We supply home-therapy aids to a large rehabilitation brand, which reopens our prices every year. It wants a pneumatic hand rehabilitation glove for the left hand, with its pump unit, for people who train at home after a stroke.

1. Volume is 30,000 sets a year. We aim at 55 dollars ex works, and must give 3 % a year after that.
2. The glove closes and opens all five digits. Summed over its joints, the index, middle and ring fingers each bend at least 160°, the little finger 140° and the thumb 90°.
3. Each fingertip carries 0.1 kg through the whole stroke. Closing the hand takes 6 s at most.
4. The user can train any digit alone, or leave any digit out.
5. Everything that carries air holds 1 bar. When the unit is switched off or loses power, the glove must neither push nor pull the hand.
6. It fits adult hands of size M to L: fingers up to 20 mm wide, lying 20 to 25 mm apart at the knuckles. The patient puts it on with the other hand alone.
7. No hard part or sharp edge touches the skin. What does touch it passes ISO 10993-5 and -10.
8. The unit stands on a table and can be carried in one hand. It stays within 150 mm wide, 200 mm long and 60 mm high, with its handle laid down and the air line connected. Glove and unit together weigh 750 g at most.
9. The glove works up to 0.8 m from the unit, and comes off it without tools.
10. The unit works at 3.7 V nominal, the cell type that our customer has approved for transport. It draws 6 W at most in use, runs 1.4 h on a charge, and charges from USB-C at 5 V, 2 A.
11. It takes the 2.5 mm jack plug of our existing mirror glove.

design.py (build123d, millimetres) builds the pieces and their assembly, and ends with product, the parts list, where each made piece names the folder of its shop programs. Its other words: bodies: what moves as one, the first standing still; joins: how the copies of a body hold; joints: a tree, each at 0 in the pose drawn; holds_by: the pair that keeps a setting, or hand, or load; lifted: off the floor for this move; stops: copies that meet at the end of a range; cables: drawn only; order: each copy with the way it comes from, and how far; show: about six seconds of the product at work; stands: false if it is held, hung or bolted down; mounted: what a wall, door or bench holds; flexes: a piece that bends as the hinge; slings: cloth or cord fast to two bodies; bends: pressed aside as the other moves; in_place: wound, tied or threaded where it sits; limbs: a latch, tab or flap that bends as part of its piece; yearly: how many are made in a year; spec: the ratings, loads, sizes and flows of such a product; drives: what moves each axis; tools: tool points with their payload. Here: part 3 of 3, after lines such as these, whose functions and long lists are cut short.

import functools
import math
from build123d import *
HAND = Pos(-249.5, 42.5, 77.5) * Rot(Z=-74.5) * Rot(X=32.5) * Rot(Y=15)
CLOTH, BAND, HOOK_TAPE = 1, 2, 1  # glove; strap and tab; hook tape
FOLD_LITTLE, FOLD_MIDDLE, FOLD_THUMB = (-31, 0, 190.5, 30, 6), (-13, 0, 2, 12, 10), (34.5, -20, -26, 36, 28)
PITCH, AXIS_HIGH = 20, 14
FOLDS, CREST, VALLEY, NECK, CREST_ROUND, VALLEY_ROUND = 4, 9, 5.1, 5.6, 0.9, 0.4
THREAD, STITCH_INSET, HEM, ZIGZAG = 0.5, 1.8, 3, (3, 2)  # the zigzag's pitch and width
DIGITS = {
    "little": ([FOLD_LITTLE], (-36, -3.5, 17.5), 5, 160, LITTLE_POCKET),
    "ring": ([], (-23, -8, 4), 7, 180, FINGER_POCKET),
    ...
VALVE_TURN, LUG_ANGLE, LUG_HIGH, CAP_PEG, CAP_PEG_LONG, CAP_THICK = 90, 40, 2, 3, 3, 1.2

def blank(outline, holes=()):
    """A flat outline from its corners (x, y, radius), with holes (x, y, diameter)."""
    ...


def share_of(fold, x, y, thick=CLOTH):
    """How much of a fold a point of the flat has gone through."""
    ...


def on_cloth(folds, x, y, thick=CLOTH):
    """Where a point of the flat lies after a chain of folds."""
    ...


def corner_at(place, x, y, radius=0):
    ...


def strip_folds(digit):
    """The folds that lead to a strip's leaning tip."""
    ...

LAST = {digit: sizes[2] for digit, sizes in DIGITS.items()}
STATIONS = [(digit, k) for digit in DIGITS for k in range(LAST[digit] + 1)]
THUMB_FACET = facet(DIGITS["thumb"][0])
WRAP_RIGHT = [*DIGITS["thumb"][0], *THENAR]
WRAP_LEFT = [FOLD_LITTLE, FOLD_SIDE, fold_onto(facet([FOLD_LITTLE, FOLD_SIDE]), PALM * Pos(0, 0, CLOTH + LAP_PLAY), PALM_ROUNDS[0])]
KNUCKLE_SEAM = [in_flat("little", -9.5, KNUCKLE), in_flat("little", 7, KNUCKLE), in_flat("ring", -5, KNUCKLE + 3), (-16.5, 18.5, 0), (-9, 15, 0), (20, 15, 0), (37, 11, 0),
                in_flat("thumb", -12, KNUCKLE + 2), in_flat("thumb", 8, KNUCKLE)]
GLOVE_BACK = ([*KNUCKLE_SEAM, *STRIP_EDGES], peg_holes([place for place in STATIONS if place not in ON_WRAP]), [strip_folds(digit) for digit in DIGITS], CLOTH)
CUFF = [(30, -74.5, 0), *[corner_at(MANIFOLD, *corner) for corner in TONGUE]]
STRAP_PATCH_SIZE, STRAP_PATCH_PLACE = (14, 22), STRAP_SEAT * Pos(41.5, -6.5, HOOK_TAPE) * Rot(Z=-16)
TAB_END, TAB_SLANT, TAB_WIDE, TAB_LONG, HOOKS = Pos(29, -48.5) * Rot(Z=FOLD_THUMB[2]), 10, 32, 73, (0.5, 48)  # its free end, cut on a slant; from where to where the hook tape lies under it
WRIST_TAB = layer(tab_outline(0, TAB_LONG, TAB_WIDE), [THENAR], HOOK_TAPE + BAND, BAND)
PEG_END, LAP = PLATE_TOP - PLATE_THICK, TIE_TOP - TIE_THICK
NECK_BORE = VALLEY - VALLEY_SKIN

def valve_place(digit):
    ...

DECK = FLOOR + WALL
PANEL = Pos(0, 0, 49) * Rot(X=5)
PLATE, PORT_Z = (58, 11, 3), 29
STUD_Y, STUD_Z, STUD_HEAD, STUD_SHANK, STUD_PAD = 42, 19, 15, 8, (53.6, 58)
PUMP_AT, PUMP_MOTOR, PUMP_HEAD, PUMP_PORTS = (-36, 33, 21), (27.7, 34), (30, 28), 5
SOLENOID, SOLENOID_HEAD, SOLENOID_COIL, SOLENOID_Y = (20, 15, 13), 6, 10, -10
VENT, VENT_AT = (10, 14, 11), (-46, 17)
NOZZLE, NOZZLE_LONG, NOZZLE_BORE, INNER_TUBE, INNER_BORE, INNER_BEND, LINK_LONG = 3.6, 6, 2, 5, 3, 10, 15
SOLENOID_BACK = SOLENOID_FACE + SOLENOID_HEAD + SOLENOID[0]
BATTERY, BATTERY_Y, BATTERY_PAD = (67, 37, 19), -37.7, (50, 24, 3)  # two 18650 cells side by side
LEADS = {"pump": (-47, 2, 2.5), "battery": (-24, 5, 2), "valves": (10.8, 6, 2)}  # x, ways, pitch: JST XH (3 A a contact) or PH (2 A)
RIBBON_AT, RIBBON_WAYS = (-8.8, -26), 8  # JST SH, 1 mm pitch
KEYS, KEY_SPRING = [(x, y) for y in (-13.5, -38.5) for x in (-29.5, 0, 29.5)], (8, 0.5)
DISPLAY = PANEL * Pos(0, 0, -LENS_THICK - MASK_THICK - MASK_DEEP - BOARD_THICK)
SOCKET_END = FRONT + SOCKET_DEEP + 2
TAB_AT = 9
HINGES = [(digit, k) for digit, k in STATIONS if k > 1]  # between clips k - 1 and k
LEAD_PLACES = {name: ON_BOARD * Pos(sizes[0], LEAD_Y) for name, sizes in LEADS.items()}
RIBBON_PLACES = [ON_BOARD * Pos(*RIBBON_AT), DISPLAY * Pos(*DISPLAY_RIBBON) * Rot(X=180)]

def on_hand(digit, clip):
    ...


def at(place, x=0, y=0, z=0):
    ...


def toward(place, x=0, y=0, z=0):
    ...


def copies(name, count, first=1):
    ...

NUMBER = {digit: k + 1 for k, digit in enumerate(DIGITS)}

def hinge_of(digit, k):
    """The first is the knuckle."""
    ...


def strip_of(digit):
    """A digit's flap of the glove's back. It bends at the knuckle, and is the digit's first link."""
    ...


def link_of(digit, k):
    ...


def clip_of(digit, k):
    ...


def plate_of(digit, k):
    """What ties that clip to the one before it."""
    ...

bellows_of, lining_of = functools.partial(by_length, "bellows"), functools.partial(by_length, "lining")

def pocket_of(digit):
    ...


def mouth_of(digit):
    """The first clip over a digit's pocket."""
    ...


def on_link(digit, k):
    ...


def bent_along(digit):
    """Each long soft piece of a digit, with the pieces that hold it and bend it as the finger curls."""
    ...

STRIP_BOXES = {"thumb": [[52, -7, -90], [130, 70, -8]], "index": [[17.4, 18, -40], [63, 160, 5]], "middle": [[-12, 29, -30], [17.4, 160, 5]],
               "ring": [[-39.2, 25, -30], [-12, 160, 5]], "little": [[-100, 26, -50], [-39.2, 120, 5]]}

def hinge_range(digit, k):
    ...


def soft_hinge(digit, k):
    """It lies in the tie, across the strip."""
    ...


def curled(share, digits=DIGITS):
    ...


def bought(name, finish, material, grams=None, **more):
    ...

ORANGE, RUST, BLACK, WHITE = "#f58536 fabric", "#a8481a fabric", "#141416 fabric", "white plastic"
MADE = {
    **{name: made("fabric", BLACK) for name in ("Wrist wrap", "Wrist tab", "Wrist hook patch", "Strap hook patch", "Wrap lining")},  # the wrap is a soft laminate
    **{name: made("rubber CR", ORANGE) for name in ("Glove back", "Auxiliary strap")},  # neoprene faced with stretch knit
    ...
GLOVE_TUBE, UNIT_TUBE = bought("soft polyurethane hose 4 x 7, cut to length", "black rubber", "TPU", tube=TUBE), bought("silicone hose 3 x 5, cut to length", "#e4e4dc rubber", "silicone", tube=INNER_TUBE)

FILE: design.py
BOUGHT = {
    **{f"{digit.title()} {name}": GLOVE_TUBE for digit in DIGITS for name in ("feed tube", "tube")}, "Main hose": GLOVE_TUBE,
    **{f"{name} tube": UNIT_TUBE for name in ("Link", "Delivery", "Suction", "Riser", "Vent")},
    "Sensor tube": bought("silicone hose 2.5 x 5, cut to length", "#e4e4dc rubber", "silicone", tube=INNER_TUBE),
    "Small screw": {"bought": "TAPPING 2.2x6.5"}, "Case screw": {"bought": "TAPPING 2.9x9.5"}, "Circlip": {"bought": "DIN6799 6"}, "Foot": {"bought": "FOOT 10x3"},
    "Plug O-ring": {"bought": "ORING 4x1.5"}, "Strap O-ring": {"bought": "ORING 8x1.5"},
    "Pump": bought("diaphragm air pump 3.7 V 4 W, 5 L/min, +100 and -55 kPa, with thermal cut-out", "zinc steel", "mild steel S235", 105),
    "Solenoid valve": bought("three-port solenoid air valve, 3.7 V 0.9 W, for -100 to +100 kPa", "zinc steel", "mild steel S235", 18),
    "Vent valve": bought("normally open solenoid vent valve, 3.7 V 0.9 W, for -100 to +100 kPa", "zinc steel", "mild steel S235", 9),
    "Relief valve": bought("air relief valve 90 kPa, barb for 3 mm hose", WHITE, "acetal (POM)", 1),
    "Tee": bought("hose tee 3 mm", WHITE, "PP"), "Cross": bought("hose cross 3 mm", WHITE, "PP"),
    "Battery pack": bought("lithium-ion battery pack 1S2P 18650, 3.7 V 4000 mAh, with protection circuit and thermistor", "#2f6fc4 plastic", "PVC", 92),
    "Pressure sensor": bought("air pressure sensor XGZP6899D, -100 to 100 kPa, I2C, side ports", "black plastic", "PPS-GF40", 1.2),
    "USB socket": bought("USB-C receptacle, 6 pins, 10 mm shell with four through-hole legs, 5 V 2 A", "stainless steel", "stainless steel 304", 0.6),
    "Mirror jack": bought("2.5 mm jack socket", WHITE, "PA6", 0.5), "Power button": bought("side-push tact switch, momentary, 0.25 mm travel, with 6 mm cap", WHITE, "PA6", 0.5),
    **{f"{name} {part}": bought(f"JST {series} {part}, {ways} ways", "#efe9d8 plastic", "PA6")
       for name, series, ways in (("Pump", "XH", LEADS["pump"][1]), ("Battery", "PH", LEADS["battery"][1]), ("Solenoid", "PH", LEADS["valves"][1]), ("Ribbon", "SH", RIBBON_WAYS)) for part in ("socket", "plug")},
}

UP, DOWN = [0, 0, 1], [0, 0, -1]


def put(names, way, travel=40):
    return {"put": [names] if isinstance(names, str) else names, "from": way, "travel": travel}


def threaded(*names):
    return [{"put": [name], "in_place": "threaded"} for name in names]


def digit_steps(digit):
    """Collar, clips and anchor from above, staked to plate and ties from below. Then the lining is stuck on, the pocket is sewn along the strip's free edge,
    the bellows goes in through the clips' mouths, its bush from behind and its plug from the front."""
    root, tip, last, n = on_hand(digit, 0), on_hand(digit, LAST[digit]), LAST[digit], NUMBER[digit]
    return [*[put(clip_of(digit, k), toward(root, z=1), 30) for k in range(last)], {"put": [plate_of(digit, 1)], "path": [toward(root, z=-14), toward(root, y=PITCH * (last + 1))]},
            *[put(plate_of(digit, k), toward(root, z=-1), 20) for k in range(2, last + 1)], put(clip_of(digit, last), toward(tip, z=1), 30), *[put(name, toward(root, z=-1), 20) for name in (lining_of(digit), pocket_of(digit))],
            {"put": [bellows_of(digit)], "path": [toward(root, x=18), toward(root, z=50)]}, put(f"Root bush-{n}", toward(root, y=-1), 12), put(f"Tip plug-{n}", toward(tip, y=1), 12)]


def valve_steps(digit):
    n, place = NUMBER[digit], HAND * valve_place(digit)
    return [{"group": f"{digit} valve", "steps": [{"put": [f"Valve body-{n}"]}, *[put(f"Valve {name}-{n}", toward(place, z=way), 20) for name, way in (("seat", -1), ("plug", 1), ("cap", -1))]]},
            put(f"@{digit} valve", toward(place, y=1), 30)]


def lead(name, way, to, arriving, finish, via=()):
    """One wire from a plug on the main board, AWG 22 to the pump and else AWG 24; way 0 meets the header's pin 1, on the right."""
    ways, pitch = LEADS[name][1:]
    start = at(LEAD_PLACES[name], ((ways - 1) / 2 - way) * pitch, 2.5 * pitch, 1.3 * pitch)
    return {"d": 1.4 if name == "pump" else 1.2, "finish": f"{finish} plastic", "through": [["frame", start, [0, 1, 0]], *[["frame", list(p), list(w)] for p, w in via], ["frame", list(to), list(arriving)]]}


def battery_lead(way, finish):
    x = LEADS["battery"][0] + (2 - way) * LEADS["battery"][2]
    return lead("battery", way, (x, BATTERY_Y + BATTERY[1] / 2 - 3, DECK + BATTERY[2] - 2.5), (0, -1, 0), finish, [((x, -13, 24.5), DOWN)])


def valve_lead(way):
    """Ways 0 and 1 go to the delivery valve, 2 and 3 to the suction valve, 4 and 5 to the vent valve; each dives under the cross's arm."""
    x, finish, second = LEADS["valves"][0] + (2.5 - way) * LEADS["valves"][2], ("red", "black")[way % 2], way % 2
    dive, y, top = ((x, -13.4, 25.2), DOWN), SOLENOID_Y + 4.5 - 1.5 * way, DECK + SOLENOID[2]
    if way < 2:
        return lead("valves", way, (SOLENOID_BACK - 8, y, top), DOWN, finish, [dive, ((26, y, 21), (1, 0, 0))])
    if way < 4:
        return lead("valves", way, (12 - SOLENOID_BACK, y, top), DOWN, finish, [dive, ((3, y + 2, 19), (-1, 0, 0)), ((-26, y + 2, 21), (-1, 0, 0))])
    return lead("valves", way, (VENT_AT[0] + 2, VENT_AT[1] + 5 + 2 * second, DECK + VENT[2]), DOWN, finish,
                [dive, ((-2, y + 3, 22), (-1, 0, 0)), ((-28, y + 6, 23), (-1, 0.3, 0)), ((-38 + 2 * second, 8, 23), (-0.3, 1, 0))])


RIBBON_LOOP = [((RIBBON_AT[0], -15.5, 33.5), 90), ((-1, -8, 34.5), 0), ((22, -8, 34.5), 0), ((29, -1, 35), 90), ((22, 6, 35.5), 180), ((-1, 6, 36), 180)]  # point, and heading in plan

def ribbon_core(x):
    """One core of AWG 30 between the two boards; a loop lets the upper shell be lifted off with the plugs in."""
    start, end = [at(place, x, 2.5, 1.3) for place in RIBBON_PLACES]
    loop = [["frame", at(place, y=-x), toward(place, x=1)] for place in (Pos(point) * Rot(Z=yaw) for point, yaw in RIBBON_LOOP)]
    return {"d": 0.8, "finish": "grey plastic", "through": [["frame", start, [0, 1, 0]], *loop, ["frame", end, toward(DISPLAY, y=1)]]}


def stitching(points, finish=RUST):
    """A line of thread that lies on the cloth, through points (body, place, x, y, heading); the single stitches aren't drawn"""
    return {"d": THREAD, "finish": finish, "through": [[body, at(place, x, y, THREAD / 2), toward(place * Rot(Z=heading), x=1)] for body, place, x, y, heading in points]}


def stitch(body, folds, point, way):
    return body, HAND * on_cloth(folds, point.X, point.Y), 0, 0, math.degrees(math.atan2(way.Y, way.X))


def edge_stitching():
    """One thread from the thumb's root round all five strips and their webs to the little finger's."""
    def from_root(digit, point):
        x, y, yaw = DIGITS[digit][1]
        return (point - Vector(x, y)).rotate(Axis.Z, -yaw)

    def off_strip(digit, point):
        across, along, _ = from_root(digit, point)
        return math.hypot(across, max(along - PITCH * LAST[digit], 0))

    rim, points = blank(GLOVE_BACK[0]).face().outer_wire().order_edges(), []
    first, last = [min(range(len(rim)), key=lambda k: (rim[k] @ 0 - Vector(corner[:2])).length) for corner in (KNUCKLE_SEAM[-1], KNUCKLE_SEAM[0])]
    for edge in [*rim[first:], *rim[:first]][:(last - first) % len(rim)]:
        count = math.ceil(edge.length / (8 if edge.geom_type == GeomType.LINE else 4))
        for share in [(k + 0.5) / count for k in range(count)]:
            point = edge @ share + (edge % share).rotate(Axis.Z, 90) * STITCH_INSET
            digit = min(DIGITS, key=lambda name: off_strip(name, point))
            clips = from_root(digit, point).Y / PITCH
            points.append(stitch(link_of(digit, min(max(round(clips), 3), LAST[digit])) if clips > 2 else "frame", strip_folds(digit), point, edge % share))
    return stitching(points)


def thread_along(start, end, sways):
    """Black stitching between two corners of the wrap, through even steps that each lie so far to the left."""
    start, run = Vector(start[:2]), Vector(end[:2]) - Vector(start[:2])
    points = [start + run * ((k + 0.5) / len(sways)) + run.normalized().rotate(Axis.Z, 90) * sway for k, sway in enumerate(sways)]
    return stitching([stitch("frame", WRAP_LEFT if share_of(FOLD_LITTLE, point.X, point.Y) else WRAP_RIGHT, point, run) for point in points], BLACK)


def zigzag(start, end):
    """Across the butt seam between the wrap and the orange back."""
    return thread_along(start, end, [(-1) ** k * ZIGZAG[1] / 2 for k in range(2 * round(math.dist(start[:2], end[:2]) / ZIGZAG[0]))])


def tab_stitching():
    """Across the tab's end, through its hook tape."""
    place = HAND * THUMB_FACET * Pos(0, 0, HOOK_TAPE + BAND)
    return stitching([("frame", place * on_cloth(WRIST_TAB[2][0], *corner_at(TAB_END, HEM, side * (TAB_WIDE / 2 - HEM))[:2], BAND), 0, 0, FOLD_THUMB[2] + 90) for side in (-1, 1)], BLACK)


def box_stitching():
    """Holds the hook patch under the auxiliary strap."""
    place, (x, y) = HAND * STRAP_PATCH_PLACE * Pos(0, 0, BAND), [size / 2 - 1 for size in STRAP_PATCH_SIZE]
    return [stitching([("frame", place * Rot(Z=turn), side * half, -reach, 0) for side in (-1, 1)]) for turn, half, reach in ((0, x, y), (90, y, x), (180, x, y), (270, y, x))]


STRAP_SWING = (-138, 104)
ON_MAIN_BOARD = ["Pressure sensor-1", "USB socket-1", "Mirror jack-1", "Power button-1", "Pump socket-1", "Battery socket-1", "Solenoid socket-1", "Ribbon socket-1"]
WORKING_BAR, PUMP_BAR, EFFECTIVE_DIAMETER = 0.8, 1.0, CREST + NECK_BORE
FOLD_RATE, FOLD_STIFFENING = 0.5, 0.07  # N mm a degree, and a degree squared, that a group of folds and its tie take to bend


def torque(angle):
    """N m that a group of folds has left for the finger at that bend: most on a straight finger, least at the end of its stroke."""
    thrust = WORKING_BAR / 10 * math.pi * EFFECTIVE_DIAMETER**2 / 4
    return round((thrust * (AXIS_HIGH - LAP) - FOLD_RATE * angle - FOLD_STIFFENING * angle**2) / 1000, 2)


product = {
    "name": "Pneumatic hand rehabilitation glove with pump unit",
    "yearly": 30000,
    "pieces": {**{name: {"folder": name.lower().replace(" ", "_"), **piece} for name, piece in MADE.items()}, **BOUGHT},
    # A finger's even curve is a chain of soft hinges from the knuckle on; the folds over the back of the hand, the wrap and the valves' bodies stand still.
    # Bellows, lining and pocket bend along the whole digit, and are counted with the link of its last clip
    "bodies": {
        "frame": [],
        **{link_of(digit, k): on_link(digit, k) + [bellows_of(digit), lining_of(digit), pocket_of(digit)] * (k == LAST[digit] - 1) for digit, k in HINGES if k > 2},
        **{f"{digit} valve handle": [f"Valve plug-{n}", f"Valve cap-{n}"] for digit, n in NUMBER.items()},
        "strap": ["Carrying strap-1"],
    },
    "joins": [
        *[[f"{name}-1", "Wrist wrap-1", "sew"] for name in ("Glove back", "Wrist tab", "Auxiliary strap")],
        ["Wrist hook patch-1", "Wrist tab-1", "sew"], ["Strap hook patch-1", "Auxiliary strap-1", "sew"], ["Wrap lining-1", "Wrist wrap-1", "glue"],
        *[[lining_of(digit), plate_of(digit, k), "glue"] for digit, last in LAST.items() for k in (1, last)],  # it sticks to the ties between in the same way
        *[[clip_of(digit, k - back), plate_of(digit, k), "stake"] for digit, k in STATIONS if k for back in (0, 1)], ["Manifold base-1", "Backing plate-1", "stake"],
        *[[bellows_of(digit), clip_of(digit, k), "snap"] for digit, last in LAST.items() for k in (0, 1, last - 1)],  # the other clips hold it in the same way
        *[join for digit, n in NUMBER.items() for join in (
            [f"Valve cap-{n}", f"Valve plug-{n}", "weld"], [f"Valve seat-{n}", f"Valve body-{n}", "overmould"],
            [f"Root bush-{n}", bellows_of(digit), "press"], [f"Tip plug-{n}", f"Tip anchor-{n}", "snap"],  # the plug grips the bellows as the bush does
            [f"{digit.title()} tube-1", f"Root bush-{n}", "glue"], [f"{digit.title()} tube-1", f"Valve body-{n}", "press"],
            [f"{digit.title()} feed tube-1", f"Valve body-{n}", "press"], [f"{digit.title()} feed tube-1", "Distributor-1", "press"])],
        ["Distributor lid-1", "Distributor-1", "weld"], ["Oval insert-1", "Manifold cover-1", "glue"], ["Main hose-1", "Distributor-1", "press"], ["Main hose-1", "Hose plug-1", "press"],
        ["Plug sleeve-1", "Hose plug-1", "snap"], *[[name, "Port plate-1", "press"] for name in copies("Plug O-ring", 2)],
        ["Light mask-1", "Upper shell-1", "glue"], ["Lens-1", "Light mask-1", "glue"], ["Diffuser-1", "Lens-1", "glue"], ["Ribbon socket-2", "Display board-1", "solder"],
        *[[name, "Display board-1", "solder"] for name in copies("Touch spring", len(KEYS))],
        *[[name, "Main board-1", "solder"] for name in ON_MAIN_BOARD],
        *[[f"{name} plug-{n}", f"{name} socket-{n}", "press"] for name, n in (("Pump", 1), ("Battery", 1), ("Solenoid", 1), ("Ribbon", 1), ("Ribbon", 2))],
        *[[name, "Lower shell-1", "glue"] for name in [*copies("Foot", 4), *copies("Pump pad", 2), *copies("Solenoid valve", 2), "Vent valve-1"]],
        *[[f"Circlip-{n}", f"Strap stud-{n}", "snap"] for n in (1, 2)],
        ["Pump sleeve-1", "Pump-1", "glue"], ["Battery pad-1", "Battery pack-1", "glue"],
        *[[name, end, "press"] for name, ends in {
            "Link tube-1": ("Port plate-1", "Tee-1"), "Link tube-2": ("Tee-1", "Cross-1"), "Link tube-3": ("Cross-1", "Relief valve-1"), "Sensor tube-1": ("Tee-1", "Pressure sensor-1"),
            "Link tube-4": ("Solenoid valve-1", "Tee-2"), "Link tube-5": ("Solenoid valve-2", "Tee-2"), "Riser tube-1": ("Tee-2", "Cross-1"), "Vent tube-1": ("Cross-1", "Vent valve-1"),
            "Delivery tube-1": ("Pump-1", "Solenoid valve-1"), "Suction tube-1": ("Pump-1", "Solenoid valve-2")}.items() for end in ends],
    ],
    "joints": [
        *[{**soft_hinge(digit, k), "type": "hinge", "on": link_of(digit, k - 1), "moves": link_of(digit, k), "flexes": plate_of(digit, k)} for digit, k in HINGES if k > 2],
        *[{"name": f"{digit} valve", "type": "hinge", "on": "frame", "moves": f"{digit} valve handle", "at": at(HAND * valve_place(digit)), "axis": toward(HAND * valve_place(digit), z=1),
           "range": [0, VALVE_TURN], "holds_by": [f"Valve seat-{n}", f"Valve plug-{n}"]} for digit, n in NUMBER.items()],
        {"name": "strap", "type": "hinge", "on": "frame", "moves": "strap", "at": [0, STUD_Y, STUD_Z], "axis": [1, 0, 0], "range": list(STRAP_SWING), "holds_by": ["Carrying strap-1", "Strap O-ring-1"], "lifted": True},
    ],
    "stops": [{"joint": f"{digit} valve", "at": end, "between": [f"Valve plug-{n}", f"Valve body-{n}"]} for digit, n in NUMBER.items() for end in (0, VALVE_TURN)]
    + [{"joint": "strap", "at": end, "between": ["Carrying strap-1", shell]} for end, shell in zip(STRAP_SWING, ("Lower shell-1", "Upper shell-1"))],
    "limbs": [{**soft_hinge(digit, 2), "of": "Glove back-1", "box": box, "with": on_link(digit, 2)} for digit, box in STRIP_BOXES.items()],
    # Strip, lining, pocket (sewn to the strip) and the knuckle's tie are soft bands, fast at every clip that they pass; each is listed by the links at its two ends.
    "slings": [[name, link_of(digit, first), link_of(digit, second)] for digit, last in LAST.items()
               for name, first, second in ((strip_of(digit), 2, last), (lining_of(digit), 0, last), (pocket_of(digit), mouth_of(digit), last), (plate_of(digit, 2), 1, 2), (bellows_of(digit), 0, last))],
    "bends": [pair for digit in DIGITS for pair in bent_along(digit)],
    # A hinge's actuator is one group of folds, which pushes two clips apart against the tie under them; by names that clip and tie, or at the knuckle the strip on it.
    # All groups of a digit share one air space, and so move together
    "drives": [{"joint": hinge_of(digit, k), "by": [clip_of(digit, k - 1), plate_of(digit, k) if k > 2 else strip_of(digit)], "rated": torque(hinge_range(digit, k)[1]), "peak": torque(0), "speed": 12} for digit, k in HINGES],
    "tools": [{"on": clip_of(digit, LAST[digit]), "at": at(on_hand(digit, LAST[digit]), z=-8), "payload_kg": 0.1} for digit in DIGITS],
    # Rails: VBUS, 5 V 0.8 A from the USB-C socket to the charger; VBAT, 3.7 V from the protected pack through F1, 1.4 A running and 3.3 A at the pump's start
    # (battery plug: plus and minus on two contacts each, and the thermistor); VSW, the same behind the main switch Q5, for all outputs; +3V0, 0.1 A from the regulator on VSW.
    # Pump (1.1 A, 2.9 A at the start): Q1, pump plug; a shunt lets the controller drop a stalled pump. Delivery, suction and vent solenoids (0.25 A each, pulsed to half once they have pulled in): Q2 to Q4, solenoid plug. Each has its flyback diode.
    # Pressure sensor, mirror jack and power button sit on the main board; keys, digits and lamps hang on the ribbon.
    # Vent and delivery valve on: the pump fills the glove. Vent and suction valve on: it draws the glove empty. A three-port valve without current joins its side of the pump to the room.
    # Each push of the power button turns over the latch U5, which runs on VBAT and shuts or opens Q5 without the controller. With Q5 open the vent valve falls open, and frees the hand from pressure and from vacuum.
    "cables": [
        lead("pump", 0, (PUMP_AT[0] - 3, PUMP_AT[1], PUMP_AT[2] + TAB_AT), (1, 0, 0), "red", [((-45.5, -6, 33), (0, 1, 0)), ((-45.5, 27, 30), (0, 1, 0))]),
        lead("pump", 1, (PUMP_AT[0] - 3, PUMP_AT[1], PUMP_AT[2] - TAB_AT), (1, 0, 0), "black", [((-48.5, -6, 33), (0, 1, 0)), ((-48, 25, 26), (0, 1, -0.5)), ((-45, PUMP_AT[1], 17), DOWN)]),
        *[battery_lead(way, finish) for way, finish in enumerate(("red", "black", "yellow", "black", "red"))],
        *[valve_lead(way) for way in range(LEADS["valves"][1])],
        *[ribbon_core(way - (RIBBON_WAYS - 1) / 2) for way in range(RIBBON_WAYS)],
        edge_stitching(), *box_stitching(), tab_stitching(),
        *map(zigzag, KNUCKLE_SEAM, KNUCKLE_SEAM[1:]), thread_along(*CUFF[:2], [-HEM] * 8),
    ],
    "order": [
        {"put": ["Lower shell-1"]},
        put("Strap O-ring-1", [-1, 0, 0], 10), put("Strap O-ring-2", [1, 0, 0], 10), put("Carrying strap-1", [0, 1, 0], 60),
        put("Strap stud-1", [-1, 0, 0], 15), put("Strap stud-2", [1, 0, 0], 15), put(copies("Circlip", 2), UP),
        {"group": "pump", "steps": [{"put": ["Pump-1"]}, {"put": ["Pump sleeve-1"], "in_place": "wound"}]}, put(copies("Pump pad", 2), UP), put("@pump", UP),
        put("Pump clamp-1", UP), put(copies("Case screw", 2, 5), UP), put("Vent valve-1", UP),
        {"group": "solenoids", "steps": [{"put": ["Tee-2"]}, *[put(name, [side, 0, 0], 20) for n, side in ((1, 1), (2, -1)) for name in (f"Link tube-{3 + n}", f"Solenoid valve-{n}")]]},
        put("@solenoids", UP), *threaded("Suction tube-1", "Delivery tube-1"),
        put("Battery pack-1", UP), put("Battery pad-1", UP), put("Port plate-1", UP),
        {"group": "main board", "steps": [{"put": ["Main board-1"]}, *[put(name, UP, 10) for name in ON_MAIN_BOARD]]},
        {"put": ["@main board"], "path": [[0, 5, 0], [0, 0, 40]]}, put(copies("Small screw", 4, 7), UP),
        *[{"put": [f"{name} plug-1"], "path": [[0, 5, 0], [0, 0, 30]]} for name in ("Pump", "Battery", "Solenoid", "Ribbon")],
        put(["Tee-1", "Cross-1", "Relief valve-1"], UP), *threaded(*copies("Link tube", 3), "Sensor tube-1", "Riser tube-1", "Vent tube-1"),
        {"group": "display", "steps": [{"put": ["Display board-1"]}, put(copies("Touch spring", len(KEYS)), toward(PANEL, z=1), 10), put("Ribbon socket-2", toward(PANEL, z=-1), 10),
                                       put("Light mask-1", toward(PANEL, z=1), 15), put(copies("Small screw", 4, 3), toward(PANEL, z=-1), 15)]},
        {"group": "lid", "steps": [{"put": ["Upper shell-1"]}, put("@display", UP), put("Diffuser-1", UP), put("Lens-1", UP), {"put": ["Ribbon plug-2"], "path": [toward(PANEL, y=-4), [0, 0, -30]]}]},
        put("@lid", UP), put(copies("Case screw", 4), DOWN), put(copies("Foot", 4), DOWN, 10),
        # All six hoses go on their barbs in the open, before the manifold is closed round them.
        {"group": "manifold", "steps": [
            {"put": ["Distributor-1"]}, put("Distributor lid-1", toward(HAND, z=1), 10), *threaded(*[f"{digit.title()} feed tube-1" for digit in DIGITS], "Main hose-1"),
            put("Manifold base-1", toward(HAND, z=-1), 15), put("Manifold cover-1", toward(HAND, z=1), 15),
            put(copies("Small screw", 2), toward(HAND, z=-1), 15), put("Oval insert-1", toward(HAND, z=1), 10), *[step for digit in DIGITS for step in valve_steps(digit)]]},
        # Wrap, tab and strap are sewn lying flat, and closed round the hand afterwards
        {"group": "glove", "steps": [
            {"put": ["Wrist wrap-1"]}, put("Glove back-1", toward(HAND, y=1), 20), *[step for digit in DIGITS for step in digit_steps(digit)],
            *[{"put": [f"{name}-1"], "in_place": how} for name, how in (("Wrist tab", "wound"), ("Wrist hook patch", "opened"), ("Auxiliary strap", "wound"), ("Strap hook patch", "opened"))],
            put("@manifold", toward(HAND, z=1), 30), {"put": ["Backing plate-1"], "path": [toward(HAND, z=-4), toward(HAND, y=-40)]}, *threaded(*[f"{digit.title()} tube-1" for digit in DIGITS]),
            {"put": ["Wrap lining-1"], "in_place": "opened"},
            put("Plug sleeve-1", [0, 1, 0], 25), put("Hose plug-1", [0, 1, 0], 25), *[put(name, [0, 1, 0], 10) for name in copies("Plug O-ring", 2)]]},
        put("@glove", [0, -1, 0], 20),
    ],
    "show": [
        {"move": curled(0), "seconds": 0.6},
        {"move": curled(1), "seconds": 1.8},
        {"move": curled(0), "seconds": 1.4},
        {"move": {f"{digit} valve": VALVE_TURN for digit in DIGITS if digit != "index"}, "seconds": 0.6},
        {"move": curled(1, ["index"]), "seconds": 1.2},
        {"move": curled(0, ["index"]), "seconds": 1},
    ],
    "stands": False,
    "mounted": ["Wrist wrap-1"],
    "spec": {
        "grams": 650,
        "volts": 3.7, "watts": 6, "run_hours": 1.4,
        "loads": [{"in": name, "bar": PUMP_BAR} for name in ("Distributor-1", "Valve body-1", "Hose plug-1", "Long bellows-1")],
        "flows": [{"of": "air", "bar": PUMP_BAR, "in": [0, SOCKET_END + 3, PORT_Z], "out": at(on_hand(digit, LAST[digit]), 0, -2, AXIS_HIGH), "open": {f"{digit} valve": 0}, "shut": {f"{digit} valve": VALVE_TURN}, "bore": 1.6} for digit in DIGITS],
    },
}
